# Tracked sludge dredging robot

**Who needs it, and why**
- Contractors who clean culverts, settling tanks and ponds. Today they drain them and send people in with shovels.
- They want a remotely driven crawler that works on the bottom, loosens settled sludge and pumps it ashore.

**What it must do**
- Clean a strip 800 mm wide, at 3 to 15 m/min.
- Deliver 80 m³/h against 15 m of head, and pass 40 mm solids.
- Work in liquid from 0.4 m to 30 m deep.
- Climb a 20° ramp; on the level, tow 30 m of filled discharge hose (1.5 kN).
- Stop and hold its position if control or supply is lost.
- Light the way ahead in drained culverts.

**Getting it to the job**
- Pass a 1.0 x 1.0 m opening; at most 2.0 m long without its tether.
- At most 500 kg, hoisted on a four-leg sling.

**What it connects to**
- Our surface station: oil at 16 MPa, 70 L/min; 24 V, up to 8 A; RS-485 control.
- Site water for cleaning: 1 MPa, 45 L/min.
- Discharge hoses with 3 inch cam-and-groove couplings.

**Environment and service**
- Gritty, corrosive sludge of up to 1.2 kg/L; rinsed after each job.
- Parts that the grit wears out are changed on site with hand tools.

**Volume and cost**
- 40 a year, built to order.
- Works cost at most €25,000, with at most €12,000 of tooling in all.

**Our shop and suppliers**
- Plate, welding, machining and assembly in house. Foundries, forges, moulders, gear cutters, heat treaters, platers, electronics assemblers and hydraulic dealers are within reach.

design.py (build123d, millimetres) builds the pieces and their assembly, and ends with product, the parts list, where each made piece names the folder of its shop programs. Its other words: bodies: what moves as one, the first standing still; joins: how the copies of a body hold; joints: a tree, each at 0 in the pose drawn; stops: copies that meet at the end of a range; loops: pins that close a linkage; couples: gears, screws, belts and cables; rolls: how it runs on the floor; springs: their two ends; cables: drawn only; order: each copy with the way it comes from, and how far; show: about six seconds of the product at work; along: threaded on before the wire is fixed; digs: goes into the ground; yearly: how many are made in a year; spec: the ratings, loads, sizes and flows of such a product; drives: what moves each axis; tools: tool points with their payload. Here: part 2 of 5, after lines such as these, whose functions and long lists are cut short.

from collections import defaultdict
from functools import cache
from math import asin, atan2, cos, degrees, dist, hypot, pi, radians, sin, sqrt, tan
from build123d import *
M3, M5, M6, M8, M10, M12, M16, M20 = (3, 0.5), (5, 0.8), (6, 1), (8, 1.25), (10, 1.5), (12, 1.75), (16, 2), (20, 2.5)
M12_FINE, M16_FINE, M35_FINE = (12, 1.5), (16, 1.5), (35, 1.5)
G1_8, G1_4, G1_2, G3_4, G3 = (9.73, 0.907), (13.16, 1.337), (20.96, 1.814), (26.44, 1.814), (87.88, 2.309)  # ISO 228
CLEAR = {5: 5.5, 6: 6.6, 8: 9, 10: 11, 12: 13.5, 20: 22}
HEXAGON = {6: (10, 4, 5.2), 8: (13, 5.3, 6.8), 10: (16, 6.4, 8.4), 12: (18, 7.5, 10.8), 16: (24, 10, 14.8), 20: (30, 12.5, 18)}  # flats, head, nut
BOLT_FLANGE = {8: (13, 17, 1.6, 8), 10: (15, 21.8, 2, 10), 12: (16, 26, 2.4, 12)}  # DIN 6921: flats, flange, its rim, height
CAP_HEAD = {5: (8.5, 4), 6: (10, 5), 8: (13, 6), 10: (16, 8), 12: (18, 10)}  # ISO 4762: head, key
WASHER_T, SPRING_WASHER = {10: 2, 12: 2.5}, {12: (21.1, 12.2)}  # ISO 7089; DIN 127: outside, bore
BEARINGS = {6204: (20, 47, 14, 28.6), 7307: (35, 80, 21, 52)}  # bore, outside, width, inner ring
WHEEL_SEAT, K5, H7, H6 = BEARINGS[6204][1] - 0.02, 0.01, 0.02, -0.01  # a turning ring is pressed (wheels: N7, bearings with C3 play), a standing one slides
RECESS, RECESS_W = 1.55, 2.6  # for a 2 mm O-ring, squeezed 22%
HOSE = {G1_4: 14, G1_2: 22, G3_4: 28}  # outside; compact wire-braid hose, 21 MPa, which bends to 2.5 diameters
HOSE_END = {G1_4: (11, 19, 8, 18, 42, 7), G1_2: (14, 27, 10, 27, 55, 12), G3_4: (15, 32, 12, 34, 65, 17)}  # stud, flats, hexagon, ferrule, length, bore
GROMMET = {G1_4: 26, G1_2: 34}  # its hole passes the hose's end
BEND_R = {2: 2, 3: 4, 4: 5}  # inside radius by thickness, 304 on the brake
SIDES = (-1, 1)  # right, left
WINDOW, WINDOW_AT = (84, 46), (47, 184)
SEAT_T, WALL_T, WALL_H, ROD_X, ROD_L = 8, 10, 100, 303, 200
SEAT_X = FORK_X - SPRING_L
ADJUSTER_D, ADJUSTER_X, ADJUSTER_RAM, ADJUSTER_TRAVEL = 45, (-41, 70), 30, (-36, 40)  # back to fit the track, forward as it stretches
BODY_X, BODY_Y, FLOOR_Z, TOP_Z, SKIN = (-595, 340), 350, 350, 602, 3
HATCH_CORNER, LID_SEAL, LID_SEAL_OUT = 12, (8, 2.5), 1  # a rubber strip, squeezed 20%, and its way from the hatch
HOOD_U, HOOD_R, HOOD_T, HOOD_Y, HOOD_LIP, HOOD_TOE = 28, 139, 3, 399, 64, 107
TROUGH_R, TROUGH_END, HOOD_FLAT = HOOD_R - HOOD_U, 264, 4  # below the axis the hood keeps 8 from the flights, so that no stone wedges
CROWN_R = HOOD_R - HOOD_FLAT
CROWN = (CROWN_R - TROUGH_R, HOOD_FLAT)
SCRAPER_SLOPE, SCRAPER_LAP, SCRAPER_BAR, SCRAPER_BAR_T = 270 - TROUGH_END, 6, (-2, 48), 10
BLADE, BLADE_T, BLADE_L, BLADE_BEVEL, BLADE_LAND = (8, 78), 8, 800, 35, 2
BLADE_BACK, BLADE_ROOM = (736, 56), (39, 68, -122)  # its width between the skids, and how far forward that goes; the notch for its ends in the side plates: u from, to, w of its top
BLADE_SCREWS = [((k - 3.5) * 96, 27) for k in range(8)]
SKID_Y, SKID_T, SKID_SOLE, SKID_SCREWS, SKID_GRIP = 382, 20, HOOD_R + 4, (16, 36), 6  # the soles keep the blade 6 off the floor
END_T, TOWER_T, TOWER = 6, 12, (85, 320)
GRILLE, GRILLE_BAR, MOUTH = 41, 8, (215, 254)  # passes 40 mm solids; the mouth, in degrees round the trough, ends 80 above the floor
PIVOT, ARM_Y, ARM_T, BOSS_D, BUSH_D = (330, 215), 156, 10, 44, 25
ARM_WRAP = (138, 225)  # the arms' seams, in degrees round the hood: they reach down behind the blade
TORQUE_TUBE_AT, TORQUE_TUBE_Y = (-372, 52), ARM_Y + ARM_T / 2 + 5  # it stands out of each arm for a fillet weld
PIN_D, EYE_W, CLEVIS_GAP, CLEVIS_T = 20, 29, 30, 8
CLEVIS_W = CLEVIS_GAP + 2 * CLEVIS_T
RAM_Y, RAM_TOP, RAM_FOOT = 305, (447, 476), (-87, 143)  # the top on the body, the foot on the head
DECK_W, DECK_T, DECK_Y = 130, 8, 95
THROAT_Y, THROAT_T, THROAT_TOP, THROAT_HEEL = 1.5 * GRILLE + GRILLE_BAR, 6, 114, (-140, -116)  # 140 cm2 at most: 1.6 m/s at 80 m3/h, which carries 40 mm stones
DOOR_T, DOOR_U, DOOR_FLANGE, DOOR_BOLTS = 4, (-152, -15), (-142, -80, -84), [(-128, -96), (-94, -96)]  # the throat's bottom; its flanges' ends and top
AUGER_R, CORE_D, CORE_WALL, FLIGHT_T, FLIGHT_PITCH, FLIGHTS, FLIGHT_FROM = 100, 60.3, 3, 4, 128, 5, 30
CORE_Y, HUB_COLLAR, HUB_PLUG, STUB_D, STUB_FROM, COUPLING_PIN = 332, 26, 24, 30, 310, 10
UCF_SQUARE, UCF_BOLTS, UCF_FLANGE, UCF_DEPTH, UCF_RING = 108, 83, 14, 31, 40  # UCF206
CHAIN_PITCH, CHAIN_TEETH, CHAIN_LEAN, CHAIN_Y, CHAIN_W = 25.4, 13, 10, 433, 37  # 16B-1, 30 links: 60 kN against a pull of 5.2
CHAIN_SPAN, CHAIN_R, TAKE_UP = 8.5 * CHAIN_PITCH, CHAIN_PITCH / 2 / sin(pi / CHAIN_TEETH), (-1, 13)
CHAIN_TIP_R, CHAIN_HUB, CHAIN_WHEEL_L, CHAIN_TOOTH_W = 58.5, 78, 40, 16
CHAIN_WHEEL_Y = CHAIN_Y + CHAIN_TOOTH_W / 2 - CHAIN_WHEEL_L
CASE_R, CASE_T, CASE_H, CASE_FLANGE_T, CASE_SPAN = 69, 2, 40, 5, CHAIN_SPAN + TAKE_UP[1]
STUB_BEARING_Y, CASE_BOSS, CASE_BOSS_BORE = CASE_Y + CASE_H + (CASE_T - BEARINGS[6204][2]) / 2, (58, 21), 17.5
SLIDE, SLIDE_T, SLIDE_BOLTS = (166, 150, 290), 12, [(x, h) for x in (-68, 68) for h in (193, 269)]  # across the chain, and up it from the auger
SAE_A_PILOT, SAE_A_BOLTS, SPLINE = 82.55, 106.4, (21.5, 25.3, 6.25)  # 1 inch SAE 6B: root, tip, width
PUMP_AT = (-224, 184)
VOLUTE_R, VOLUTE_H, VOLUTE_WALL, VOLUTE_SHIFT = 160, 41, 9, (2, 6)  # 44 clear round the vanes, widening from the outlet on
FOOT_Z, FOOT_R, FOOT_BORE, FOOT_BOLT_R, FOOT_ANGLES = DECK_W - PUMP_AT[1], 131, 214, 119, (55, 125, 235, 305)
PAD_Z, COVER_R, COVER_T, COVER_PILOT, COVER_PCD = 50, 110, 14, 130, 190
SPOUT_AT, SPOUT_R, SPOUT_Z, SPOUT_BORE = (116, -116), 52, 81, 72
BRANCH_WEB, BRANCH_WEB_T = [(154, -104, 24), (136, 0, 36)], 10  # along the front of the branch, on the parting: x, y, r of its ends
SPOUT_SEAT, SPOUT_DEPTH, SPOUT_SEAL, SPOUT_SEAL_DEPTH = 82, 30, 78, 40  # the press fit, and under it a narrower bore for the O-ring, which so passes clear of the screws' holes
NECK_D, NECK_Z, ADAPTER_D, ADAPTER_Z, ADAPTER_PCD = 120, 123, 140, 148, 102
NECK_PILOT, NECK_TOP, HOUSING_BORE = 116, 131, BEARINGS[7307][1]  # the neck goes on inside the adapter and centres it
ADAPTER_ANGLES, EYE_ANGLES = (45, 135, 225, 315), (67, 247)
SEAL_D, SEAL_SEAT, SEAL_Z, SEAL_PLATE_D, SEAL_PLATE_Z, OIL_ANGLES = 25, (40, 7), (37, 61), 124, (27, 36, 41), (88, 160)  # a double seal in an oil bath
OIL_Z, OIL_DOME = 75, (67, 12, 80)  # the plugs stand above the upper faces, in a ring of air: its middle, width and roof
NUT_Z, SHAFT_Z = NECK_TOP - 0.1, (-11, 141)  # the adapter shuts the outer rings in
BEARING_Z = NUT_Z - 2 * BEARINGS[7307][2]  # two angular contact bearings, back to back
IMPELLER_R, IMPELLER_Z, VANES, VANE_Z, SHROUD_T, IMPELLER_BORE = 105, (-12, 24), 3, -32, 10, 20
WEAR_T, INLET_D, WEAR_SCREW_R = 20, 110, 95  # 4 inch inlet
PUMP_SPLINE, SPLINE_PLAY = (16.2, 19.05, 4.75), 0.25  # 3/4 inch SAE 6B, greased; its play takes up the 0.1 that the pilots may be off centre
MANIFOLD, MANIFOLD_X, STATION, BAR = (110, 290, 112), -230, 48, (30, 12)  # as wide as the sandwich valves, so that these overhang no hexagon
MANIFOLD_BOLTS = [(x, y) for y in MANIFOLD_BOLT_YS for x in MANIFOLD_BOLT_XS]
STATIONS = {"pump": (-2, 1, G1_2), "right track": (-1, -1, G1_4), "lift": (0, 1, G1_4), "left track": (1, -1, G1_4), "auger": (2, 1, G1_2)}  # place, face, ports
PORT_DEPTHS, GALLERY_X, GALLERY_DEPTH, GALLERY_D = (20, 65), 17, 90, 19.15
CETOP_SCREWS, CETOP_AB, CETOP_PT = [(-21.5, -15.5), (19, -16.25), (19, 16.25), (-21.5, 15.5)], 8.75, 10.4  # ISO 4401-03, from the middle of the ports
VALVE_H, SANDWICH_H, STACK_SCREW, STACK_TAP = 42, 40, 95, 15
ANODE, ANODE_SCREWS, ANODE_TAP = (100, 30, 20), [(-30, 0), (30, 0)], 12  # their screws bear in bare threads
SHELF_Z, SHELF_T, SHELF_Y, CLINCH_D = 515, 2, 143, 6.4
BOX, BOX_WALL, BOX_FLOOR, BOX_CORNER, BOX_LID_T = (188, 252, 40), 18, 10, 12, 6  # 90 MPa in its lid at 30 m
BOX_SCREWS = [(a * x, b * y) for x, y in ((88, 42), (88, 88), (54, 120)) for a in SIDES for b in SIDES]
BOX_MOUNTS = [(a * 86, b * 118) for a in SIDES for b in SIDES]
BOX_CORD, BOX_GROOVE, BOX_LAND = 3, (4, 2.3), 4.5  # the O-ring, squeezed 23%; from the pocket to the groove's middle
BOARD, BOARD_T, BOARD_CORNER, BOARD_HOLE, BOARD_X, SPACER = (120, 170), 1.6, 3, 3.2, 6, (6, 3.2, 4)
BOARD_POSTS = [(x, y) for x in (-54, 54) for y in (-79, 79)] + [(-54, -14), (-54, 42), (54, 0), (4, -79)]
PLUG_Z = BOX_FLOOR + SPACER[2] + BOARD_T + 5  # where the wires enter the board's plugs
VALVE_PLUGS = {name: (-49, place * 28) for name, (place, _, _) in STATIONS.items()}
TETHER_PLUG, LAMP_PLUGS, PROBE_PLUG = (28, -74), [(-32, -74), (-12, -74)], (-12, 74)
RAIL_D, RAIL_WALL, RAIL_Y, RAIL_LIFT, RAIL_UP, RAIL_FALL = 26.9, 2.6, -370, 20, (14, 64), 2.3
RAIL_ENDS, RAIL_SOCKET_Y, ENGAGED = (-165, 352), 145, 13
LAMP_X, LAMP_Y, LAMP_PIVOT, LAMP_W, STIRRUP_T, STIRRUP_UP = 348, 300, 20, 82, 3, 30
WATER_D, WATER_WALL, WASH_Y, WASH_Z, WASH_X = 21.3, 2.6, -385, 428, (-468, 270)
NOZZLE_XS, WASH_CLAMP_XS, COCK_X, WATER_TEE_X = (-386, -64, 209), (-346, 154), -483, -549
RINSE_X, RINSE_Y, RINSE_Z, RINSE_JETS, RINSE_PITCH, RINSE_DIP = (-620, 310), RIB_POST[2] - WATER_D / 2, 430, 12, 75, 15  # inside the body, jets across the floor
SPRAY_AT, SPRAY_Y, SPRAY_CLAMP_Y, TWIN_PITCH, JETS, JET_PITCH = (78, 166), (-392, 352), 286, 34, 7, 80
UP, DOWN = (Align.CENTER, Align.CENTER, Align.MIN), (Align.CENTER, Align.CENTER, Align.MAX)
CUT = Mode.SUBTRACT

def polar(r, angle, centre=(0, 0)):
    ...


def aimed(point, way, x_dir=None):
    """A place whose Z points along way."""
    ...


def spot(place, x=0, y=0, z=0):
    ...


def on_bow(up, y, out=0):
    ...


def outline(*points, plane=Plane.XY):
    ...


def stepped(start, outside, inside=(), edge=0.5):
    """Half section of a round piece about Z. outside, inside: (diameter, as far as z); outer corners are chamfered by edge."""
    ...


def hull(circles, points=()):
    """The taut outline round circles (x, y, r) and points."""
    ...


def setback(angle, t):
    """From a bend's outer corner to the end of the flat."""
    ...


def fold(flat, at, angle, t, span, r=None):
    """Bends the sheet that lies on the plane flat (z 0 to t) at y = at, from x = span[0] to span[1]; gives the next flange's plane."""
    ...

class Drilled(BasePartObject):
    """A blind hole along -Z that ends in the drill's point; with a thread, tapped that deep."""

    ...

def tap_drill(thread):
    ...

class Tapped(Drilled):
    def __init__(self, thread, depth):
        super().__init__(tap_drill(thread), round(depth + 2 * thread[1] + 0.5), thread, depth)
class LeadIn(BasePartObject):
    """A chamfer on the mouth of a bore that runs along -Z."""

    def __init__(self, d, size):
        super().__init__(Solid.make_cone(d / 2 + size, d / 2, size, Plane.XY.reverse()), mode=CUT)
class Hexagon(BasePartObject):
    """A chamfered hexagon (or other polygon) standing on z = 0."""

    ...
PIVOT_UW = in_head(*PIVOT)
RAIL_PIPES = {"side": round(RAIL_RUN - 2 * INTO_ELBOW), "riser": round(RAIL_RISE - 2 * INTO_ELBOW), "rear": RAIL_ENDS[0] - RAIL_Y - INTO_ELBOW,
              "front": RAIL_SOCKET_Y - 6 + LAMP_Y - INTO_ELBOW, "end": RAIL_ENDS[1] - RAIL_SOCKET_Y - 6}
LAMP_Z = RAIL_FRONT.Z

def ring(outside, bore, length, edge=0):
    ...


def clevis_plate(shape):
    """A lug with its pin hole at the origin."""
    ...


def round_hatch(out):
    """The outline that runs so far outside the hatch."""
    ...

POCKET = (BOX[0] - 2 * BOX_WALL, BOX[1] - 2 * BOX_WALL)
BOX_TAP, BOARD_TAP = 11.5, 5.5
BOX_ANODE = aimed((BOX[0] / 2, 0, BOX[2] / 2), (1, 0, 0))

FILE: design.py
BOX_GLANDS = {**{name: (M12_FINE, aimed((-BOX[0] / 2, y, PLUG_Z), (-1, 0, 0))) for name, (_, y) in VALVE_PLUGS.items()},
              **{name: (size, aimed((BOARD_X + x, -BOX[1] / 2, PLUG_Z), (0, -1, 0))) for name, size, (x, _) in zip(("right lamp", "left lamp", "tether"), (M12_FINE, M12_FINE, M16_FINE), (*LAMP_PLUGS, TETHER_PLUG))}}


def round_pocket(out):
    """The outline that runs so far outside the control box's pocket."""
    with BuildSketch() as sketch:
        RectangleRounded(POCKET[0] + 2 * out, POCKET[1] + 2 * out, BOX_CORNER + out)
    return sketch.sketch


@cache
def make_control_box():
    top, (width, depth) = Plane.XY.offset(BOX[2]), BOX_GROOVE
    with BuildPart() as box:
        Box(*BOX, align=UP)
        with BuildSketch(top):
            add(round_pocket(0))
        extrude(amount=BOX_FLOOR - BOX[2], mode=CUT)
        with BuildSketch(top):
            add(round_pocket(BOX_LAND + width / 2))
            add(round_pocket(BOX_LAND - width / 2), mode=CUT)
        extrude(amount=-depth, mode=CUT)
        with Locations(*BOX_MOUNTS):
            Hole(CLEAR[5] / 2)
        with Locations(*[(x, y, BOX[2]) for x, y in BOX_SCREWS]):
            Tapped(M5, BOX_TAP)
        with Locations(*[(BOARD_X + x, y, BOX_FLOOR) for x, y in BOARD_POSTS]):
            Tapped(M3, BOARD_TAP)
        with Locations(BOX_ANODE), Locations(*ANODE_SCREWS):
            Tapped(M6, ANODE_TAP)
        for size, place in BOX_GLANDS.values():
            with Locations(place):
                Cylinder(size[0] / 2, BOX_WALL + 1, align=DOWN, mode=CUT)
    return box.part


@cache
def make_box_lid():
    with BuildPart() as lid:
        with BuildSketch() as sketch:
            Rectangle(*BOX[:2])
            chamfer(sketch.vertices(), 25)  # for the screws that hold the box down
            with Locations(*BOX_SCREWS):
                Circle(CLEAR[5] / 2, mode=CUT)
        extrude(amount=BOX_LID_T)
    return lid.part


@cache
def make_valve_board():
    with BuildPart() as board:
        with BuildSketch():
            RectangleRounded(*BOARD, BOARD_CORNER)
            with Locations(*BOARD_POSTS):
                Circle(BOARD_HOLE / 2, mode=CUT)
        extrude(amount=BOARD_T)
    return board.part


MANIFOLD_ANODE = aimed((-MANIFOLD[0] / 2, 0, -MANIFOLD[2] / 2), (-1, 0, 0), (0, 0, 1))


def manifold_holes():
    """{(drill, depth, thread, tapped depth): [(mouth, way in), ...]}; the valve face lies on z = 0."""
    (width, length, _), down, holes = MANIFOLD, Vector(0, 0, -1), defaultdict(list)
    for s in SIDES:  # pressure comes from the right, the return leaves to the left; the far ends are plugged
        for end, size in ((s, (tap_drill(G3_4), 23, G3_4, 18)), (s, (GALLERY_D, length / 2 + 2, None, 0)), (-s, (GALLERY_D, length / 2 + 2, G1_2, 18))):
            holes[size].append((Vector(s * GALLERY_X, end * length / 2, -GALLERY_DEPTH), Vector(0, -end, 0)))
    for place, face, thread in STATIONS.values():
        y, stud_l = place * STATION, HOSE_END[thread][0]
        holes[tap_drill(M5), STACK_TAP + 3, M5, STACK_TAP] += [(Vector(x, y + dy, 0), down) for x, dy in CETOP_SCREWS]
        holes[7, GALLERY_DEPTH, None, 0] += [(Vector(0, y + s * CETOP_PT, 0), Vector(s * GALLERY_X, 0, -GALLERY_DEPTH).normalized()) for s in SIDES]  # P and T
        for near, depth in zip((1, -1), PORT_DEPTHS):  # A and B
            port = (Vector(face * width / 2, y, -depth), Vector(-face, 0, 0))
            holes[7, depth + 3, None, 0].append((Vector(near * face * CETOP_AB, y, 0), down))
            holes[tap_drill(thread), stud_l + 7, thread, stud_l + 3].append(port)
            holes[8, round(width / 2 - near * CETOP_AB + 1), None, 0].append(port)
    holes[tap_drill(M6), ANODE_TAP + 2, M6, ANODE_TAP] += [(spot(MANIFOLD_ANODE, *screw), Vector(1, 0, 0)) for screw in ANODE_SCREWS]
    return holes


MANIFOLD_SINK = (15, 22)


@cache
def make_manifold():
    with BuildPart() as block:  # ISO 4401-03 valve faces
        Box(*MANIFOLD, align=DOWN)
        with Locations(*MANIFOLD_BOLTS):
            CounterBoreHole(CLEAR[8] / 2, MANIFOLD_SINK[0] / 2, MANIFOLD_SINK[1])
        for size, holes in manifold_holes().items():
            with Locations(*[aimed(mouth, -way) for mouth, way in holes]):
                Drilled(*size)
    return block.part


# ================================================================ head
def hood_side():
    """What the hood's back encloses."""
    with BuildSketch() as side:
        with BuildLine():
            CenterArc(CROWN, CROWN_R, 90, 90)
            Line((-TROUGH_R, HOOD_FLAT), (-TROUGH_R, 0))
            CenterArc((0, 0), TROUGH_R, 180, 90)
            Line((0, -TROUGH_R), (CROWN[0], HOOD_R))
        make_face()
    return side.sketch


def on_hood(angle):
    return polar(CROWN_R, angle, CROWN) if angle < 180 else polar(TROUGH_R, angle)


@cache
def make_hood():
    """Drawn in side view, like the head's plates."""
    flat, span = Plane((HOOD_LIP, HOOD_R, 0), (0, 0, 1), (0, -1, 0)), (-HOOD_Y, HOOD_Y)
    with BuildPart() as hood:
        for length, angle, r in ((HOOD_LIP - CROWN[0], 90, CROWN_R - HOOD_T), (HOOD_FLAT, TROUGH_END - 180, TROUGH_R - HOOD_T)):
            with BuildSketch(flat):
                Rectangle(2 * HOOD_Y, length, align=(Align.CENTER, Align.MIN))
            extrude(amount=HOOD_T)
            flat = fold(flat, length, angle, HOOD_T, span, r)
        with BuildSketch(flat):
            Rectangle(2 * HOOD_Y, SCRAPER_LAP, align=(Align.CENTER, Align.MIN))
        extrude(amount=HOOD_T)
        with BuildSketch(Plane(on_hood(MOUTH[0]), polar(1, MOUTH[0]), polar(1, MOUTH[0] - 90))):
            Rectangle(4 * HOOD_T, 2 * THROAT_Y)
        revolve(axis=Axis.Z, revolution_arc=MOUTH[1] - MOUTH[0], mode=CUT)
    return hood.part


SCRAPER = Rot(0, SCRAPER_SLOPE, 0) * Pos(0, 0, -TROUGH_R - SCRAPER_BAR_T) * Rot(0, 0, -90)  # in the head, on the bar's underside: X across, Y forward
SCRAPER_TAPS = BLADE_SCREWS + [(s * SKID_Y, ahead) for s in SIDES for ahead in SKID_SCREWS]


@cache
def make_scraper_bar():
    with BuildPart() as bar:
        with Locations((0, sum(SCRAPER_BAR) / 2)):
            Box(2 * HOOD_Y, SCRAPER_BAR[1] - SCRAPER_BAR[0], SCRAPER_BAR_T, align=UP)
        with Locations(*SCRAPER_TAPS):
            Hole(M8[0] / 2)
    return bar.part


@cache
def make_wear_blade():
    """Its underside lies on z = 0."""
    (back, edge), bevel = BLADE, (BLADE_T - BLADE_LAND) / tan(radians(BLADE_BEVEL))
    with BuildPart() as blade:
        extrude(outline((back, 0), (edge, 0), (edge, BLADE_LAND), (edge - bevel, BLADE_T), (back, BLADE_T), plane=Plane.YZ), BLADE_L / 2, both=True)
        with BuildSketch(), Locations(*[(s * BLADE_L / 2, 0) for s in SIDES]):
            RectangleRounded(BLADE_L - BLADE_BACK[0], 2 * BLADE_BACK[1], 4)  # for the skids
        extrude(amount=BLADE_T, both=True, mode=CUT)
        with Locations(*[aimed((x, y, 0), (0, 0, -1)) for x, y in BLADE_SCREWS]):
            CounterSinkHole(CLEAR[8] / 2, 2.24 * M8[0] / 2, counter_sink_angle=90)
    return blade.part


SKID_SINK = 14


def skid_blank():
    """In side view, with its seat on y = 0; the sole runs 4 below the end plate's lower edge."""
    sole = lambda x: (x, TROUGH_R + SCRAPER_BAR_T - SKID_SOLE / cos(radians(SCRAPER_SLOPE)) + x * tan(radians(SCRAPER_SLOPE)))
    with BuildPart() as skid:
        extrude(outline((-14, 0), (-44, -12), (-44, -18), sole(-36), sole(46), (54, -10), (54, 0)), SKID_T / 2, both=True)  # it ends behind the blade's wide part
    return skid.part


@cache
def make_skid():
    with BuildPart() as skid:
        add(skid_blank())
        with Locations(*[aimed((x, -SKID_GRIP, 0), (0, -1, 0)) for x in SKID_SCREWS]):
            Cylinder(SKID_SINK / 2, SKID_T, align=UP, mode=CUT)
            Hole(CLEAR[8] / 2)
    return skid.part


def end_outline(*more):
    """Round behind, over the hood, and straight in front."""
    with BuildSketch() as shape:
        add(hull([(HOOD_U, 0, HOOD_R), (*CROWN, CROWN_R)], [(HOOD_LIP, HOOD_R), (HOOD_TOE, -HOOD_R), *more]))
        Polygon((HOOD_LIP, HOOD_R), (HOOD_TOE, -HOOD_R), (2 * HOOD_R, -HOOD_R), (2 * HOOD_R, HOOD_R), align=None, mode=CUT)
        with Locations((BLADE_ROOM[0], BLADE_ROOM[2])):
            Rectangle(BLADE_ROOM[1] - BLADE_ROOM[0], HOOD_R, align=(Align.MIN, Align.MAX), mode=CUT)  # for the blade's end
    return shape.sketch


@cache
def make_end_plate():
    with BuildPart() as plate:
        with BuildSketch():
            add(end_outline())
            Circle(43, mode=CUT)
            with GridLocations(UCF_BOLTS, UCF_BOLTS, 2, 2):
                Circle(CLEAR[10] / 2, mode=CUT)
        extrude(amount=END_T)
    return plate.part


def on_case(x, h):
    p = spot(Rot(0, 0, CHAIN_LEAN), x, h)
    return p.X, p.Y


UCF_HOLES = [(u * UCF_BOLTS / 2, w * UCF_BOLTS / 2) for u in SIDES for w in SIDES]
AUGER_MOTOR = on_case(0, CHAIN_SPAN)
CASE_BOLTS = [polar(way * (CASE_R + 10), angle, (0, h)) for way, h in zip(SIDES, (0, CASE_SPAN)) for angle in (50, 90, 130)]
MOTOR_PLATE_TAPS = {M8: [on_case(*bolt) for bolt in CASE_BOLTS], M10: UCF_HOLES, M12: [on_case(*bolt) for bolt in SLIDE_BOLTS]}
MOTOR_TAPS = [(s * SAE_A_BOLTS / 2, CHAIN_SPAN) for s in SIDES]


@cache
def make_motor_plate():
    corners = [on_case(s * TOWER[0], TOWER[1]) for s in SIDES]
    with BuildPart() as plate:
        with BuildSketch() as sketch:
            add(end_outline(*corners))
            chamfer([sketch.vertices().sort_by_distance(corner)[0] for corner in corners], 14)
            Circle(CHAIN_HUB / 2 + 2, mode=CUT)
            with Locations(on_case(0, CHAIN_SPAN + sum(TAKE_UP) / 2)):
                SlotCenterToCenter(TAKE_UP[1] - TAKE_UP[0], CHAIN_HUB + 4, rotation=90 + CHAIN_LEAN, mode=CUT)
            for thread, places in MOTOR_PLATE_TAPS.items():
                with Locations(*places):
                    Circle(thread[0] / 2, mode=CUT)
        extrude(amount=TOWER_T)
    return plate.part


@cache
def make_motor_slide():
    """Carries the auger's motor, and slides up the motor plate to tension the chain; y runs up the chain from the auger."""
    width, low, high = SLIDE
    with BuildPart() as slide:
        with BuildSketch() as sketch:
            with Locations((0, low)):
                Rectangle(width, high - low, align=(Align.CENTER, Align.MIN))
            chamfer(sketch.vertices(), 8)
            with Locations((0, CHAIN_SPAN)):
                Circle(SAE_A_PILOT / 2 + 0.2, mode=CUT)
            with Locations(*MOTOR_TAPS):
                Circle(M12[0] / 2, mode=CUT)
            with Locations(*[(x, h - sum(TAKE_UP) / 2) for x, h in SLIDE_BOLTS]):
                SlotCenterToCenter(TAKE_UP[1] - TAKE_UP[0], CLEAR[12], rotation=90, mode=CUT)
        extrude(amount=SLIDE_T)
    return slide.part


@cache
def make_hood_lug():
    with BuildSketch() as shape:
        add(hull([(*RAM_FOOT, 24)], [on_hood(143), on_hood(110)]))
        add(hood_side(), mode=CUT)
    return clevis_plate(Pos(-RAM_FOOT[0], -RAM_FOOT[1]) * shape.sketch)


@cache
def make_arm():
    with BuildPart() as arm:
        with BuildSketch():
            add(hull([(*PIVOT_UW, 34)], [on_hood(angle) for angle in ARM_WRAP]))
            add(hood_side(), mode=CUT)
            with Locations(PIVOT_UW):
                Circle(BOSS_D / 2 + 0.2, mode=CUT)
            with Locations(TORQUE_TUBE_AT):
                Circle(CORE_D / 2 + 0.2, mode=CUT)
        extrude(amount=ARM_T / 2, both=True)
    return arm.part


@cache
def make_torque_tube():
    """Of the auger's pipe, welded through both arms and open at its ends. The cylinders share their oil, so it is this tube that keeps the head from twisting."""
    with BuildPart() as tube:
        with BuildSketch():
            Circle(CORE_D / 2)
            Circle(CORE_D / 2 - CORE_WALL, mode=CUT)
        extrude(amount=TORQUE_TUBE_Y, both=True)
    return tube.part


@cache
def make_arm_boss(stock=0):
    """stock: in the bore; both bosses are reamed in line when the head is welded."""
    return ring(BOSS_D, BUSH_D - stock, EYE_W, 0.5 + stock / 2)


@cache
def make_pivot_bush(stock=0):
    """stock: in the bore; both bushes are pressed in, then reamed in line, and greased."""
    return ring(BUSH_D + 0.07, PIN_D - stock, EYE_W, 0.5 + stock / 2)


PIN_FIT, PIN_HEAD, PIN_THREAD, PIN_RELIEF = PIN_D - 0.08, (27, 9), 22, (13, 4)


@cache
def make_pivot_bolt():
    with BuildPart() as bolt:
        with BuildSketch():
            RegularPolygon(PIN_HEAD[0] / 2, 6, major_radius=False)
        extrude(amount=PIN_HEAD[1])
        revolve(outline((PIN_HEAD[0] / 2 - 0.5, PIN_HEAD[1]), (PIN_HEAD[0], PIN_HEAD[1]), (PIN_HEAD[0], PIN_HEAD[1] - 8), plane=Plane.XZ), mode=CUT)
        revolve(stepped(-CLEVIS_W - PIN_THREAD, [(M16[0], -CLEVIS_W - PIN_RELIEF[1] + 0.5), (PIN_RELIEF[0], -CLEVIS_W + 0.5), (PIN_FIT, 2)], edge=1))
    return bolt.part


CLIP_GROOVE, CLEVIS_PIN_ENDS = (19, 1.3), 6  # DIN 471


@cache
def make_clevis_pin():
    groove = -CLEVIS_W - 0.2
    with BuildPart() as pin:
        revolve(stepped(-CLEVIS_W - CLEVIS_PIN_ENDS, [(PIN_FIT, groove - CLIP_GROOVE[1]), (CLIP_GROOVE[0], groove), (PIN_FIT, 0), (PIN_HEAD[0], CLEVIS_PIN_ENDS)], edge=0.8))
    return pin.part


DECK_U = CROWN[0] - sqrt(CROWN_R ** 2 - (DECK_W - DECK_T - CROWN[1]) ** 2)  # where the deck meets the hood
WEAR_SCREWS = [polar(WEAR_SCREW_R, a) for a in (90, 180, 270)]


@cache
def make_pump_deck():
    with BuildPart() as deck:
        with BuildSketch():
            add(hull([(0, 0, FOOT_R + 7)], [(DECK_U - PUMP_AT[0], s * DECK_Y) for s in SIDES]))
            Circle(INLET_D / 2, mode=CUT)
            with Locations(*[polar(FOOT_BOLT_R, a) for a in FOOT_ANGLES]):
                Circle(CLEAR[10] / 2, mode=CUT)
            with Locations(*WEAR_SCREWS):
                Circle(CLEAR[10] / 2, mode=CUT)  # wide, as the wear plate is centred by the volute
        extrude(amount=-DECK_T)
    return deck.part


THROAT_BACK = (Vector(THROAT_HEEL), Vector(PUMP_AT[0] - THROAT_TOP / 2, DECK_W - DECK_T))  # foot and head of the walls' wet faces
THROAT_FRONT = (Vector(-TROUGH_R - 0.92 * HOOD_T, 0), Vector(PUMP_AT[0] + THROAT_TOP / 2, DECK_W - DECK_T))  # it leans, and its dry edge meets the hood


def throat_wall(foot, head):
    """A sloping wall, square at both ends; its wet face lies on z = 0."""
    rise = head - foot
    with BuildPart() as wall:
        Box(2 * THROAT_Y, rise.length - HOOD_T * abs(rise.X / rise.Y), HOOD_T, align=(Align.CENTER, Align.MIN, Align.MIN))
    return wall.part


@cache
def make_throat_floor():
    return throat_wall(*THROAT_BACK)


@cache
def make_throat_roof():
    return throat_wall(*THROAT_FRONT)

@cache
def make_throat_side():
    land, low, nose, (rear, front, _) = Vector(10, 0), THROAT_HEEL[1], DOOR_U[1], DOOR_FLANGE
    with BuildPart() as side:
        with BuildSketch():
            Polygon(THROAT_FRONT[1] + land, THROAT_BACK[1] - land, THROAT_BACK[0] - land, (nose, low), (nose, 0), THROAT_FRONT[0] + land, align=None)
            add(hood_side(), mode=CUT)
            with Locations(((rear + front) / 2, low)):
                Rectangle(front - rear + 2, 2 * BEND_R[DOOR_T], mode=CUT)  # for the door's bend
            with Locations(*DOOR_BOLTS):
                Circle(M6[0] / 2, mode=CUT)
        extrude(amount=THROAT_T / 2, both=True)
    return side.part


DOOR_Y = THROAT_Y + THROAT_T + 0.1


@cache
def make_throat_door():
    """Four bolts from the sides free it, grille and all, and what lies in the throat drops out; its underside lies on z = 0."""
    flat, (rear, front, top), foot = DOOR_Y - BEND_R[DOOR_T], DOOR_FLANGE, THROAT_HEEL[1] + BEND_R[DOOR_T]
    with BuildPart() as door:
        with BuildSketch(), Locations((DOOR_U[0], 0)):
            Rectangle(DOOR_U[1] - DOOR_U[0], flat + 3, align=Align.MIN)
        extrude(amount=DOOR_T)
        with BuildSketch(), Locations(((rear + front) / 2, flat)):
            Rectangle(front - rear + 2 * DOOR_T, 4, align=(Align.CENTER, Align.MIN))  # the bend's relief
        extrude(amount=DOOR_T, mode=CUT)
        with BuildSketch(fold(Plane.XY, flat, 90, DOOR_T, (rear, front))) as flange:
            with Locations((rear, 0)):
                Rectangle(front - rear, top - foot, align=Align.MIN)
            fillet(flange.vertices().group_by(Axis.Y)[-1], 6)
            with Locations(*[(u, w - foot) for u, w in DOOR_BOLTS]):
                Circle(CLEAR[6] / 2, mode=CUT)
        extrude(amount=DOOR_T)
        mirror(about=Plane.XZ)
    return door.part


@cache
def make_grille_bar():
    """It stands on the door and reaches into the mouth, flush with the trough, where the flights sweep it."""
    r, low = TROUGH_R - HOOD_T, THROAT_HEEL[1]
    top, toe = polar(r + 16, MOUTH[0] + 2), polar(r, MOUTH[1] - 2)
    with BuildPart() as bar:
        with BuildSketch():
            Polygon((0, 0), top, (top[0], low), (toe[0], low), toe, align=None)
            Circle(r, mode=CUT)
        extrude(amount=GRILLE_BAR / 2, both=True)
    return bar.part


@cache
def make_auger_tube():
    with BuildPart() as tube:
        revolve(stepped(-CORE_Y, [(CORE_D, CORE_Y)], [(CORE_D - 2 * CORE_WALL, CORE_Y)], edge=0))
    return tube.part


@cache
def make_auger_hub():
    with BuildPart() as hub:
        revolve(stepped(-HUB_PLUG, [(CORE_D - 2 * CORE_WALL - 0.3, 0), (60, HUB_COLLAR)], [(STUB_D + 0.05, HUB_COLLAR)]))
        with Locations((0, 0, HUB_COLLAR / 2)):
            Cylinder(COUPLING_PIN / 2, 70, rotation=(0, 90, 0), mode=CUT)
    return hub.part


def flight_faces(inner, outer):
    """A flight's two faces in section: sheet of even thickness measures more along the axis where the helix is steep."""
    radii = [inner + (outer - inner) * k for k in (0, 0.15, 0.4, 1)]
    return [[(r, side * FLIGHT_T / 2 * hypot(1, FLIGHT_PITCH / (2 * pi * r))) for r in radii] for side in SIDES]


def screwed(section, left_hand, turns):
    with BuildPart() as segment:
        with BuildLine():
            Helix(FLIGHT_PITCH, FLIGHT_PITCH * turns, AUGER_R, lefthand=left_hand)
        sweep(outline(*section, plane=Plane.XZ), is_frenet=True)
    return segment.part


FLIGHT_ROOT, FLIGHT_GAP = CORE_D / 2 + 0.2, 1  # the gap in degrees


def flight(left_hand):
    """Half a turn, less the weld's root gap"""
    lower, upper = flight_faces(FLIGHT_ROOT, AUGER_R)
    return screwed(lower + upper[::-1], left_hand, (180 - FLIGHT_GAP) / 360)


@cache
def make_left_flight():
    return flight(False)


@cache
def make_right_flight():
    return flight(True)


STUB_END, DRIVE_STUB_END, STUB_CENTRE = HOOD_Y + END_T + 4, STUB_BEARING_Y + BEARINGS[6204][2], (5, 5)
STUB_KEY, STUB_KEY_Z, STUB_KEYSEAT = (8, 7, 45), CHAIN_WHEEL_Y + CHAIN_WHEEL_L / 2, 4  # two keys: 110 MPa on their flanks at the relief's torque


def stub(steps):
    """Its Z runs outward from the head's middle."""
    with BuildPart() as shaft:
        revolve(stepped(STUB_FROM, steps, edge=1))
        with Locations((0, 0, CORE_Y + HUB_COLLAR / 2)):
            Cylinder(COUPLING_PIN / 2, 40, rotation=(0, 90, 0), mode=CUT)
    return shaft.part


@cache
def make_idle_stub():
    with BuildPart() as shaft:
        add(stub([(STUB_D - 0.02, STUB_END)]))
        with Locations((0, 0, STUB_END)):
            Drilled(*STUB_CENTRE)
    return shaft.part


@cache
def make_drive_stub():
    with BuildPart() as shaft:
        add(stub([(STUB_D - 0.02, STUB_BEARING_Y), (BEARINGS[6204][0] + K5, DRIVE_STUB_END)]))
        for side in SIDES:
            with BuildSketch(Plane.YZ.offset(side * (STUB_D / 2 - STUB_KEYSEAT))), Locations((0, STUB_KEY_Z)):
                SlotOverall(STUB_KEY[2], STUB_KEY[0], rotation=90)  # DIN 6885
            extrude(amount=side * 5, mode=CUT)
    return shaft.part


def case_slot(r, span=CASE_SPAN):
    with BuildSketch() as slot, Locations((0, span / 2)):
        SlotCenterToCenter(span, 2 * r, rotation=90)
    return slot.sketch


@cache
def make_case_flange():
    with BuildPart() as flange:
        with BuildSketch():
            add(case_slot(CASE_R + 8))
            with Locations(*CASE_BOLTS):
                Circle(11)
            add(case_slot(CASE_R - CASE_T), mode=CUT)
            with Locations(*CASE_BOLTS):
                Circle(CLEAR[8] / 2, mode=CUT)
        extrude(amount=CASE_FLANGE_T)
    return flange.part


@cache
def make_case_band():
    """One half of the chain case's rim."""
    with BuildPart() as band:
        with BuildSketch():
            add(case_slot(CASE_R))
            add(case_slot(CASE_R - CASE_T), mode=CUT)
            with Locations((0, CASE_SPAN / 2)):
                Rectangle(3 * CASE_R, CASE_SPAN, align=(Align.CENTER, Align.MIN), mode=CUT)
        extrude(amount=CASE_H)
    return band.part


@cache
def make_case_lid():
    with BuildPart() as lid:
        extrude(case_slot(CASE_R), CASE_T)
        Hole(CASE_BOSS[0] / 2 + 0.2)
    return lid.part


@cache
def make_case_boss(stock=0):
    """A cup in which the stub's outer bearing floats; stock: in the bore, which is finished after welding."""
    with BuildPart() as boss:
        revolve(stepped(0, [CASE_BOSS], [(BEARINGS[6204][1] + H7 - stock, CASE_BOSS_BORE), (0, CASE_BOSS[1])], edge=0))
        chamfer(boss.edges().filter_by(GeomType.CIRCLE).sort_by(SortBy.RADIUS)[-2:], 0.5)
        with Locations(Rot(180, 0, 0)):
            LeadIn(BEARINGS[6204][1] + H7 - stock, 1 + stock / 2)
    return boss.part


# ================================================================ pump
def cone(start, end, r0, r1):
    way = Vector(end) - Vector(start)
    return Solid.make_cone(r0, r1, way.length, Plane(start, z_dir=way))


def scroll(inset):
    """The eccentric ring: the volute's outside, or with inset its room."""
    with BuildPart() as body:
        with BuildSketch(Plane(VOLUTE_SHIFT, -Vector(1, 0, 0), (0, 1, 0))):
            Rectangle(VOLUTE_R - VOLUTE_H, 2 * (VOLUTE_H - inset), align=(Align.MIN, Align.CENTER))
            with Locations((VOLUTE_R - VOLUTE_H, 0)):
                Circle(VOLUTE_H - inset)
        revolve(axis=Axis(VOLUTE_SHIFT, (0, 0, 1)))
    return body.part


def branch(inset, spout_r):
    """It leaves the ring on a tangent, and turns upward."""
    with BuildPart() as body:
        add(cone((SPOUT_AT[0], 20, 0), (*SPOUT_AT, 0), 35 - inset, spout_r - 4))
        with Locations(SPOUT_AT):
            Sphere(spout_r, rotation=(0, 0, -40))
    return body.part


def volute_casting(stock=0):
    draft = tan(radians(2))
    with BuildPart() as casting:
        add(scroll(0))
        add(cone((0, 0, 0), (0, 0, PAD_Z + stock), COVER_R + PAD_Z * draft, COVER_R - stock * draft))
        add(cone((0, 0, 0), (0, 0, FOOT_Z - stock), FOOT_R - FOOT_Z * draft, FOOT_R - stock * draft))
        for r, z, band in ((COVER_R, VOLUTE_H, 5), (FOOT_R + 1, -VOLUTE_H / 2 - 5, 21)):
            fillet([e for e in casting.edges() if all(abs(hypot(p.X, p.Y) - r) < 1 and abs(p.Z - z) < band for p in (e @ 0, e @ 0.5, e @ 1))], 3)
        add(branch(0, SPOUT_R))
        for side in SIDES:
            extrude(hull(BRANCH_WEB), BRANCH_WEB_T / 2, (0, 0, side), taper=3)
        add(cone((*SPOUT_AT, 0), (*SPOUT_AT, SPOUT_Z + stock), SPOUT_R - 1, SPOUT_R - 1 - (SPOUT_Z + stock) * draft / 2))
    return casting.part


def volute_room():
    with BuildPart() as room:
        add(scroll(VOLUTE_WALL))
        add(branch(VOLUTE_WALL, SPOUT_R - 12))
        with Locations(SPOUT_AT):
            Cylinder(SPOUT_BORE / 2, SPOUT_Z + 20, align=UP)
    return room.part


COVER_ANGLES, COVER_TAP, FOOT_TAP, FOOT_DRILL, LEAD_IN = (20, 110, 200, 290), 12, 14.5, 17, 2  # the O-rings pass these lead-ins
DOG_POINT, DOG_GROOVE, DOG_Z, SPIGOT_BORE, SPIGOT_RING_Z, SEAL_LEAD_IN = (5.5, 4), (76, 6), -15, 68, -35.5, 1.2  # from the spout's top
SPIGOT_SCREWS = [aimed((*polar(DOG_GROOVE[0] / 2 + DOG_POINT[1], a), DOG_Z), (*polar(1, a), 0), (0, 0, 1)) for a in (10, 190, 280)]


@cache
def make_volute():
    with BuildPart() as volute:
        add(volute_casting())
        add(volute_room(), mode=CUT)
        for mouth, d, depth in ((Pos(0, 0, PAD_Z), COVER_PILOT, PAD_Z), (aimed((0, 0, FOOT_Z), (0, 0, -1)), FOOT_BORE, -FOOT_Z),
                                (Pos(*SPOUT_AT, SPOUT_Z), SPOUT_SEAT, SPOUT_DEPTH)):
            with Locations(mouth):
                Cylinder(d / 2, depth, align=DOWN, mode=CUT)
                LeadIn(d, LEAD_IN)
        with Locations((*SPOUT_AT, SPOUT_Z - SPOUT_DEPTH)):
            Cylinder(SPOUT_SEAL / 2, SPOUT_SEAL_DEPTH - SPOUT_DEPTH, align=DOWN, mode=CUT)
            LeadIn(SPOUT_SEAL, SEAL_LEAD_IN)
        with Locations((*SPOUT_AT, SPOUT_Z)), Locations(*SPIGOT_SCREWS):
            Cylinder(M8[0] / 2, 24, mode=CUT)
        with Locations(*[(*polar(COVER_PCD / 2, a), PAD_Z) for a in COVER_ANGLES]):
            Tapped(M8, COVER_TAP)
        with Locations(*[aimed((*polar(FOOT_BOLT_R, a), FOOT_Z), (0, 0, -1)) for a in FOOT_ANGLES]):
            Drilled(tap_drill(M10), FOOT_DRILL, M10, FOOT_TAP)
    return volute.part


COVER_Z, HOUSING_FROM, O_RING_Z, WEAR_RING_Z = PAD_Z + COVER_T, SEAL_PLATE_Z[1], 42, 11
O_CORD, O_DEPTH, O_WIDTH = 3.5, 2.8, 4.8  # the rings of cover and wear plate
BEARING_SHOULDER, SHAFT_WAY, COLLAR_ROOM, PILOT_RECESS, FACE_RECESS = 68, 34, 50, HOUSING_BORE + 2 * RECESS, 86
HOUSING_BORES = [(PILOT_RECESS, HOUSING_FROM + RECESS_W), (HOUSING_BORE, SEAL_Z[1]), (SEAL_SEAT[0], SEAL_Z[1] + SEAL_SEAT[1]), (SHAFT_WAY, BEARING_Z - 6), (COLLAR_ROOM, BEARING_Z - 2),
                 (BEARING_SHOULDER, BEARING_Z), (HOUSING_BORE + H7, NECK_TOP - RECESS), (FACE_RECESS, NECK_TOP)]
NECK_TAP, SEAL_TAP, OIL_TAP, SCREW_SINK = 20, 13, 12, (14, 8)
OIL_HOLES = [aimed((*polar(NECK_D / 2 + 0.8, a), OIL_Z), (*polar(1, a), 0), (0, 0, 1)) for a in OIL_ANGLES]  # fill and vent: they spill 10 above the upper faces, and leave a sixth of air
OIL_DEPTH = (NECK_D - OIL_DOME[0]) / 2 - 2


def housing_neck(stock=0):
    """The cast neck, with draft and a fillet to the cover."""
    r, top = NECK_D / 2, NECK_TOP + stock
    with BuildSketch(Plane.XZ) as section:
        Polygon((0, COVER_Z - 1), (r + 12, COVER_Z - 1), (r + 12, COVER_Z), (r + 1, COVER_Z), (r - stock / (NECK_TOP - COVER_Z), top), (0, top), align=None)
        fillet(section.vertices().sort_by_distance((r + 1, COVER_Z))[0], 5)
    return section.sketch


def o_groove(bore, z):
    return stepped(z - O_WIDTH / 2, [(bore, z + O_WIDTH / 2)], [(bore - 2 * O_DEPTH, z + O_WIDTH / 2)], edge=0)


def turned_housing():
    with BuildPart() as housing:
        revolve(stepped(HOUSING_FROM, [(COVER_PILOT - 0.1, PAD_Z), (2 * COVER_R, COVER_Z)], edge=1))
        revolve(housing_neck())
        revolve(stepped(NECK_Z, [(ADAPTER_D, NECK_TOP)], edge=0), mode=CUT)
        revolve(stepped(NECK_Z - 2, [(NECK_PILOT - 0.08, NECK_TOP)], edge=0.7))
        revolve(stepped(HOUSING_FROM, HOUSING_BORES, edge=0), mode=CUT)
        for way, z, d, size in ((1, NECK_TOP - RECESS, HOUSING_BORE + H7, 0.5), (-1, HOUSING_FROM, PILOT_RECESS, 0.5), (-1, HOUSING_FROM + RECESS_W, HOUSING_BORE, 0.7), (-1, SEAL_Z[1], SEAL_SEAT[0], 1)):
            with Locations(aimed((0, 0, z), (0, 0, way))):
                LeadIn(d, size)
        revolve(o_groove(COVER_PILOT, O_RING_Z), mode=CUT)
    return housing.part


@cache
def make_bearing_housing():
    middle, width, roof = OIL_DOME
    with BuildPart() as housing:
        add(turned_housing())
        revolve(stepped(SEAL_Z[1], [(middle + width, roof)], [(middle - width, roof)], edge=0), mode=CUT)
        with Locations(*[(*polar(COVER_PCD / 2, a), COVER_Z) for a in COVER_ANGLES]):
            CounterBoreHole(CLEAR[8] / 2, SCREW_SINK[0] / 2, SCREW_SINK[1])
        with Locations(*[polar(COVER_PCD / 2, a) for a in EYE_ANGLES]):
            Hole(M8[0] / 2)
        with Locations(*[(*polar(ADAPTER_PCD / 2, a), NECK_TOP) for a in ADAPTER_ANGLES]):
            Tapped(M8, NECK_TAP)
        with Locations(*[aimed((*polar(ADAPTER_PCD / 2, a), HOUSING_FROM), (0, 0, -1)) for a in ADAPTER_ANGLES]):
            Tapped(M6, SEAL_TAP)
        with Locations(*OIL_HOLES):
            Drilled(tap_drill(M8), OIL_DEPTH, M8, OIL_TAP, 118)
    return housing.part


@cache
def make_seal_plate():
    """Shuts the oil bath behind the impeller, and holds the lower seat."""
    low, flange, high = SEAL_PLATE_Z
    with BuildPart() as plate:
        revolve(stepped(low, [(SEAL_PLATE_D, flange), (HOUSING_BORE - 0.05, high)], [(SEAL_D + 5, SEAL_Z[0] - SEAL_SEAT[1]), (SEAL_SEAT[0], SEAL_Z[0]), (60, high)], edge=1))
        with Locations(*[aimed((*polar(ADAPTER_PCD / 2, a), low), (0, 0, -1)) for a in ADAPTER_ANGLES]):
            CounterSinkHole(CLEAR[6] / 2, 2.24 * M6[0] / 2, counter_sink_angle=90)
    return plate.part


ADAPTER_SINK, MOTOR_TAP, MOTOR_DRILL = (14, 10), 15.5, ADAPTER_Z - NECK_TOP + 1


@cache
def make_motor_adapter():
    with BuildPart() as adapter:  # SAE A flange
        bores = [(NECK_PILOT, NECK_TOP), (BEARING_SHOULDER, ADAPTER_Z - 7), (SAE_A_PILOT + 0.05, ADAPTER_Z - RECESS_W), (SAE_A_PILOT + 2 * RECESS, ADAPTER_Z)]
        revolve(stepped(NECK_Z + 0.2, [(ADAPTER_D, ADAPTER_Z)], bores, edge=0.7))  # it seats on the neck's top, and its skirt hangs clear
        with Locations((0, 0, ADAPTER_Z)):
            with Locations(*[polar(ADAPTER_PCD / 2, a) for a in ADAPTER_ANGLES]):
                CounterBoreHole(CLEAR[8] / 2, ADAPTER_SINK[0] / 2, ADAPTER_SINK[1])
            with GridLocations(0, SAE_A_BOLTS, 1, 2):
                Drilled(tap_drill(M10), MOTOR_DRILL, M10, MOTOR_TAP)
    return adapter.part


SHAFT_KEY, SHAFT_KEY_Z, SHAFT_TAP = (6, 6, 25), 7, 22
SOCKET_DRILL, SOCKET_BORE, SOCKET_SPLINE = (15, 35), (PUMP_SPLINE[0] + SPLINE_PLAY, 33), 28
SHAFT_KEYSEAT, HUB_KEYWAY, SHAFT_COLLAR, SHAFT_RELIEF = 3.5, 2.8, (46, BEARING_Z - 5), (32.7, NUT_Z - 3, NUT_Z + 1)


def spline_broach():
    with BuildSketch() as section, PolarLocations(0, 3):
        Rectangle(PUMP_SPLINE[1] + SPLINE_PLAY, PUMP_SPLINE[2] + SPLINE_PLAY)
    return section.sketch


@cache
def make_pump_shaft(stock=0):
    """stock: on the diameter of the seal's and the bearings' seats, which are ground."""
    with BuildPart() as shaft:
        revolve(stepped(SHAFT_Z[0], [(IMPELLER_BORE - 0.02, IMPELLER_Z[1]), (SEAL_D + stock, SHAFT_COLLAR[1]), (SHAFT_COLLAR[0], BEARING_Z), (BEARINGS[7307][0] + K5 + stock, SHAFT_RELIEF[1]),
                                     (SHAFT_RELIEF[0], SHAFT_RELIEF[2]), (M35_FINE[0], SHAFT_Z[1])], edge=0.5))
        with Locations((0, 0, SHAFT_Z[1])):
            Drilled(*SOCKET_DRILL)
            Cylinder(SOCKET_BORE[0] / 2, SOCKET_BORE[1], align=DOWN, mode=CUT)
            LeadIn(SOCKET_BORE[0], 1)
        with BuildSketch(Plane.XY.offset(SHAFT_Z[1])):
            add(spline_broach())
        extrude(amount=-SOCKET_SPLINE, mode=CUT)
        with Locations(aimed((0, 0, SHAFT_Z[0]), (0, 0, -1))):
            Tapped(M8, SHAFT_TAP)
        with BuildSketch(Plane.YZ.offset(IMPELLER_BORE / 2 - SHAFT_KEYSEAT)), Locations((0, SHAFT_KEY_Z)):
            SlotOverall(SHAFT_KEY[2], SHAFT_KEY[0], rotation=90)
        extrude(amount=5, mode=CUT)
    return shaft.part


IMPELLER_HUB = 22


def impeller_casting(stock=0):
    """Semi-open, with backward vanes; it turns clockwise seen from above."""
    back, draft = IMPELLER_Z[1] - SHROUD_T, tan(radians(1.5))
    line = [polar(44, 0), polar(70, 58), polar(IMPELLER_R - 10, 108)]
    with BuildPart() as vane:
        for z, thick in ((back, 12), (VANE_Z, 9)):
            with BuildSketch(Plane.XY.offset(z)):
                SlotArc(Edge.make_three_point_arc(*line), thick)
        loft(ruled=True)
    with BuildPart() as casting:
        add(cone((0, 0, IMPELLER_Z[1] + stock), (0, 0, back), IMPELLER_R + stock * draft, IMPELLER_R - SHROUD_T * draft))
        add(cone((0, 0, back), (0, 0, IMPELLER_Z[0] - stock), IMPELLER_HUB + 5, IMPELLER_HUB - 4 - stock * 9 / (back - IMPELLER_Z[0])))
        with PolarLocations(0, VANES):
            add(vane.part)
        fillet([e for e in casting.edges().filter_by_position(Axis.Z, back - 0.01, back + 0.01) if max(hypot(*tuple(e @ k)[:2]) for k in (0, 0.5, 1)) < IMPELLER_R - 2], 3)
    return casting.part


@cache
def make_impeller():
    with BuildPart() as impeller:
        add(impeller_casting())
        with BuildSketch(Plane.XY.offset(IMPELLER_Z[0])):
            Circle(IMPELLER_BORE / 2)
            Rectangle(IMPELLER_BORE / 2 + HUB_KEYWAY, SHAFT_KEY[0], align=(Align.MIN, Align.CENTER))  # DIN 6885
        extrude(amount=IMPELLER_Z[1] - IMPELLER_Z[0], mode=CUT)
    return impeller.part


WEAR_RELIEF, WEAR_TAP = 5, 14.5  # the plate is held by its lower rim while it is turned


@cache
def make_wear_plate():
    """Shuts the volute's foot, with an O-ring in its rim."""
    with BuildPart() as plate:
        revolve(stepped(0, [(FOOT_BORE - 3, WEAR_RELIEF), (FOOT_BORE - 0.15, WEAR_T)], [(INLET_D, WEAR_T)], edge=1))
        revolve(o_groove(FOOT_BORE, WEAR_RING_Z), mode=CUT)
        with Locations(*[aimed((x, y, 0), (0, 0, -1)) for x, y in WEAR_SCREWS]):
            Drilled(tap_drill(M8), WEAR_TAP + 2, M8, WEAR_TAP)
    return plate.part


SPIGOT_THREAD, SPIGOT_END, SPIGOT_STEP = 26, 0.5 - SPOUT_SEAL_DEPTH, 0.5 - SPOUT_DEPTH  # it stops on its shoulder
SPIGOT_GROOVES = {"O-ring groove": (SPOUT_SEAL - 2 * RECESS, SPIGOT_RING_Z, RECESS_W), "groove for the dog points": (DOG_GROOVE[0], DOG_Z, DOG_GROOVE[1])}


@cache
def make_outlet_spigot():
    """Pressed in at any angle: three dog-point screws find its groove and keep it in."""
    with BuildPart() as spigot:
        revolve(stepped(SPIGOT_END, [(SPOUT_SEAL - 0.1, SPIGOT_STEP), (SPOUT_SEAT + 0.08, 0), (G3[0], SPIGOT_THREAD)], [(SPIGOT_BORE, SPIGOT_THREAD)], edge=1))
        for root, z, width in SPIGOT_GROOVES.values():
            revolve(stepped(z - width / 2, [(G3[0], z + width / 2)], [(root, z + width / 2)], edge=0), mode=CUT)
    return spigot.part


# ================================================================ conduit, lamps, water
PIPE_THREAD = 16


def pipe(d, wall, length, thread, ends, holes=()):
    """From z = 0; ends: which of them are threaded; holes: (z, diameter) through the wall on +X."""
    steps = [(thread[0], PIPE_THREAD)] * ends[0] + [(d, length - PIPE_THREAD * ends[1])] + [(thread[0], length)] * ends[1]
    with BuildPart() as tube:
        revolve(stepped(0, steps, [(d - 2 * wall, length)], edge=0))
        for z, hole in holes:
            with Locations(aimed((0, 0, z), (1, 0, 0))):
                Cylinder(hole / 2, d, align=UP, mode=CUT)
    return tube.part


LAMP_HOLE = (LAMP_Y - 2 - (RAIL_ENDS[1] - RAIL_PIPES["end"]), 14)
WASH_HOLES = [(x - WASH_X[0], 8) for x in NOZZLE_XS]
SPRAY_HOLES = [(SPRAY_Y[1] - (k - JETS // 2) * JET_PITCH, 2) for k in range(JETS)]
RINSE_HOLES = [((k + 1) * RINSE_PITCH, 1.5) for k in range(RINSE_JETS)]  # 35 L/min at 1 MPa


@cache
def make_rail(which):
    return pipe(RAIL_D, RAIL_WALL, RAIL_PIPES[which], G3_4, (True, which in ("side", "riser", "front")), [LAMP_HOLE] * (which == "end"))


def make_side_rail():
    return make_rail("side")


def make_rear_rail():
    return make_rail("rear")


def make_front_rail():
    return make_rail("front")


def make_end_rail():
    return make_rail("end")


@cache
def make_wash_pipe():
    return pipe(WATER_D, WATER_WALL, WASH_X[1] - WASH_X[0], G1_2, (True, False), WASH_HOLES)


@cache
def make_spray_bar():
    return pipe(WATER_D, WATER_WALL, SPRAY_Y[1] - SPRAY_Y[0], G1_2, (True, False), SPRAY_HOLES)


@cache
def make_rinse_pipe():
    return pipe(WATER_D, WATER_WALL, RINSE_X[1] - RINSE_X[0], G1_2, (True, False), RINSE_HOLES)


CAP_T = 3


@cache
def make_pipe_cap():
    with BuildPart() as cap:
        Cylinder(WATER_D / 2, CAP_T, align=UP)
    return cap.part


BOSS_L, BOSS_BORE, BOSS_TAP = 24, 5, 9


@cache
def make_nozzle_boss():
    with BuildPart() as boss:
        revolve(stepped(-2, [(7.8, 0), (16, BOSS_L)]))
        Hole(BOSS_BORE / 2)
        with Locations((0, 0, BOSS_L)):
            Tapped(G1_8, BOSS_TAP)
    return boss.part


@cache
def make_rail_stay():
    with BuildPart() as stay:
        with BuildSketch():
            Rectangle(16, RAIL_LIFT - 6, align=(Align.CENTER, Align.MIN))
            with Locations((0, RAIL_LIFT)):
                Circle(RAIL_D / 2, mode=CUT)
        extrude(amount=SKIN / 2, both=True)
    return stay.part


@cache
def make_lamp_stirrup():
    pivot = spot(on_bow(STIRRUP_UP, 0).inverse(), LAMP_X + LAMP_PIVOT, 0, LAMP_Z)
    back, half = setback(90, STIRRUP_T), 10
    flat = LAMP_W / 2 + STIRRUP_T - back
    with BuildPart() as stirrup:
        with BuildSketch():
            Rectangle(2 * half, flat, align=(Align.CENTER, Align.MIN))
        extrude(amount=STIRRUP_T)
        with BuildSketch(fold(Plane.XY, flat, 90, STIRRUP_T, (-half, half))):
            add(hull([(pivot.X, pivot.Z - back, half)], [(-half, 0), (half, 0)]))
            with Locations((pivot.X, pivot.Z - back)):
                Circle(CLEAR[6] / 2, mode=CUT)
        extrude(amount=STIRRUP_T)
        mirror(about=Plane.XZ)
    return stirrup.part


# ================================================================ bought parts, to their catalogue sizes
def shank(d, length):
    tip = min(0.6, d * 0.12)
    return outline((0, 0), (d / 2, 0), (d / 2, tip - length), (d / 2 - tip, -length), (0, -length), plane=Plane.XZ)


def hex_socket(flats, z):
    with BuildSketch(Plane.XY.offset(z)) as sketch:
        RegularPolygon(flats / 2, 6, major_radius=False)
    return sketch.sketch


@cache
def make_flange_bolt(d, length):
    flats, flange, rim, height = BOLT_FLANGE[d]
    with BuildPart() as bolt:
        revolve(shank(d, length))
        Cylinder(flange / 2, rim, align=UP)
        with Locations((0, 0, rim)):
            Hexagon(flats, height - rim)
    return bolt.part


@cache
def make_spring_washer(d):
    """Pressed flat by its bolt."""
    with BuildPart() as washer:
        add(ring(*SPRING_WASHER[d], WASHER_T[d], 0.3))
        Box(2 * d, 1.5, 3 * WASHER_T[d], align=(Align.MIN, Align.CENTER, Align.CENTER), mode=CUT)
    return washer.part


@cache
def make_hex_bolt(d, length):
    with BuildPart() as bolt:
        revolve(shank(d, length))
        Hexagon(*HEXAGON[d][:2])
    return bolt.part


@cache
def make_cap_screw(d, length):
    head, key = CAP_HEAD[d]
    with BuildPart() as screw:
        revolve(shank(d, length))
        Cylinder(head / 2, d, align=UP)
        chamfer(screw.edges().sort_by(Axis.Z)[-1], d / 10)
        extrude(hex_socket(key, d), -0.55 * d, mode=CUT)
    return screw.part


@cache
def make_countersunk_screw(d, length):
    with BuildPart() as screw:
        revolve(shank(d, length))
        Cone(d / 2, 1.12 * d, 0.62 * d, align=DOWN)
        extrude(hex_socket(0.6 * d, 0), -0.4 * d, mode=CUT)
    return screw.part


@cache
def make_set_screw(d, length):
    with BuildPart() as screw:
        revolve(shank(d, length))
        extrude(hex_socket(d / 2, 0), -d / 2, mode=CUT)
    return screw.part


@cache
def make_dog_screw():
    """Its shoulder lies on z = 0."""
    with BuildPart() as screw:
        revolve(stepped(-DOG_POINT[1], [(DOG_POINT[0], 0), (M8[0], 8)], edge=0.4))
        extrude(hex_socket(4, 8), -3, mode=CUT)
    return screw.part


@cache
def make_board_screw():
    with BuildPart() as screw:
        revolve(shank(M3[0], 10))
        revolve(outline((0, 0), (2.8, 0), (2.8, 1.1), (1.6, 2.4), (0, 2.4), plane=Plane.XZ))
    return screw.part


@cache
def make_nut(d, locking=False):
    flats, _, height = HEXAGON[d]
    with BuildPart() as nut:
        Hexagon(flats, height)
        if locking:
            with Locations((0, 0, height)):
                Cone(flats * 0.47, flats * 0.4, 0.3 * d, align=UP)
        Hole(d / 2)
    return nut.part


@cache
def make_clinch_nut():
    with BuildPart() as nut:
        revolve(stepped(-0.9, [(CLINCH_D, 0), (8.7, 2)], [(M5[0], 2)], edge=0))
    return nut.part


@cache
def make_weld_nut():
    with BuildPart() as nut:
        Hexagon(14, 6.5, 4)
        Hole(M8[0] / 2)
    return nut.part


SHAFT_NUT = (52, 9)


@cache
def make_shaft_nut():
    with BuildPart() as nut:
        revolve(stepped(0, [(44, 1.5), SHAFT_NUT], [(M35_FINE[0], SHAFT_NUT[1])]))
        with PolarLocations(SHAFT_NUT[0] / 2, 4):
            Box(4, 5, SHAFT_NUT[1], align=UP, mode=CUT)
    return nut.part


@cache
def make_rod():
    with BuildPart() as rod:
        revolve(shank(M20[0], ROD_L))
    return rod.part


ADJUSTER_STUD, RAM_HEAD, RAM_TAP = 34, 24, 30


@cache
def make_adjuster_barrel():
    """A grease cylinder; its base lies on z = 0, and its fill and bleed valve faces +X, behind the beam's window."""
    length = ADJUSTER_X[1] - ADJUSTER_X[0]
    with BuildPart() as barrel:
        revolve(stepped(-ADJUSTER_STUD, [(M20[0], 0), (ADJUSTER_D, length)], [(0, 10), (ADJUSTER_RAM + 0.1, length)], edge=1))
        with Locations(aimed((ADJUSTER_D / 2 - 3, 0, WINDOW_AT[0] - ADJUSTER_X[0]), (1, 0, 0))):
            Cylinder(8, 10, align=UP)
            with Locations((0, 0, 10)):
                Hexagon(17, 12)
                Cylinder(3.25, 22, align=UP)  # DIN 71412 nipple
    return barrel.part


@cache
def make_adjuster_ram():
    """Its face lies on z = 0."""
    with BuildPart() as ram:
        revolve(stepped(ADJUSTER_X[0] + 10 - ADJUSTER_TRAVEL[0] - SEAT_X + SEAT_T, [(ADJUSTER_RAM, -RAM_HEAD), (40, 0)], [(0, -RAM_TAP), (M20[0], 0)], edge=1))
    return ram.part


@cache
def make_ring(outside, bore, length):
    """Washers, seals, standoffs, pins."""
    return ring(outside, bore, length)


@cache
def make_inner_ring(number):
    bore, _, width, shoulder = BEARINGS[number]
    return ring(shoulder, bore, width, 0.6)


@cache
def make_outer_ring(number):
    _, outside, width, shoulder = BEARINGS[number]
    return ring(outside, shoulder + 0.6, width, 0.6)


@cache
def make_key(width, height, length):
    with BuildPart() as key:
        with BuildSketch():
            SlotOverall(length, width)
        extrude(amount=height)
    return key.part


@cache
def make_o_ring(inside, outside, cord):
    with BuildPart() as seal:  # its free cord, midway between the faces that squeeze it
        Torus((inside + outside) / 4, cord / 2)
    return seal.part


@cache
def make_box_ring():
    with BuildPart() as seal:
        with BuildSketch(Plane.XZ), Locations((POCKET[0] / 2 + BOX_LAND, 0)):
            Circle(BOX_CORD / 2)
        sweep(path=round_pocket(BOX_LAND).wire())
    return seal.part

@cache
def make_lid_seal():
    with BuildPart() as seal:
        extrude(round_hatch(LID_SEAL_OUT + LID_SEAL[0]), LID_SEAL[1])
        extrude(round_hatch(LID_SEAL_OUT), LID_SEAL[1], mode=CUT)
    return seal.part


@cache
def make_anode():
    with BuildPart() as anode:
        with BuildSketch():
            RectangleRounded(*ANODE[:2], 6)
        extrude(amount=ANODE[2])
        with Locations(*ANODE_SCREWS):
            Hole(CLEAR[6] / 2)
    return anode.part


@cache
def make_rinse_coupling():
    """Takes the wash-down hose; it is screwed on the pipe's end, which lies at z = 0."""
    with BuildPart() as plug:
        revolve(stepped(0, [(24, 12), (18, 22), (15, 27), (18, 38)], edge=1))
        with Locations((0, 0, -ENGAGED)):
            Hexagon(HOSE_END[G1_2][1], ENGAGED + 4)
        revolve(stepped(-ENGAGED, [(G1_2[0], 1), (HOSE_END[G1_2][5], 38)], edge=0), mode=CUT)
    return plug.part


@cache
def make_grommet(size):
    """Split, to go round its hose; its bead is pushed through the wall, which lies under z = 0."""
    with BuildPart() as grommet:
        revolve(stepped(-SKIN - 3, [(GROMMET[size] + 3, -SKIN), (GROMMET[size], 0), (GROMMET[size] + 8, 3)], [(HOSE[size], 3)], edge=1))
    return grommet.part


@cache
def make_eye_bolt():
    with BuildPart() as bolt:
        revolve(shank(M8[0], 11))
        Cone(10, 7, 7, align=UP)
        with Locations((0, 0, 19)):
            Torus(14, 3.5, rotation=(90, 0, 0))
    return bolt.part
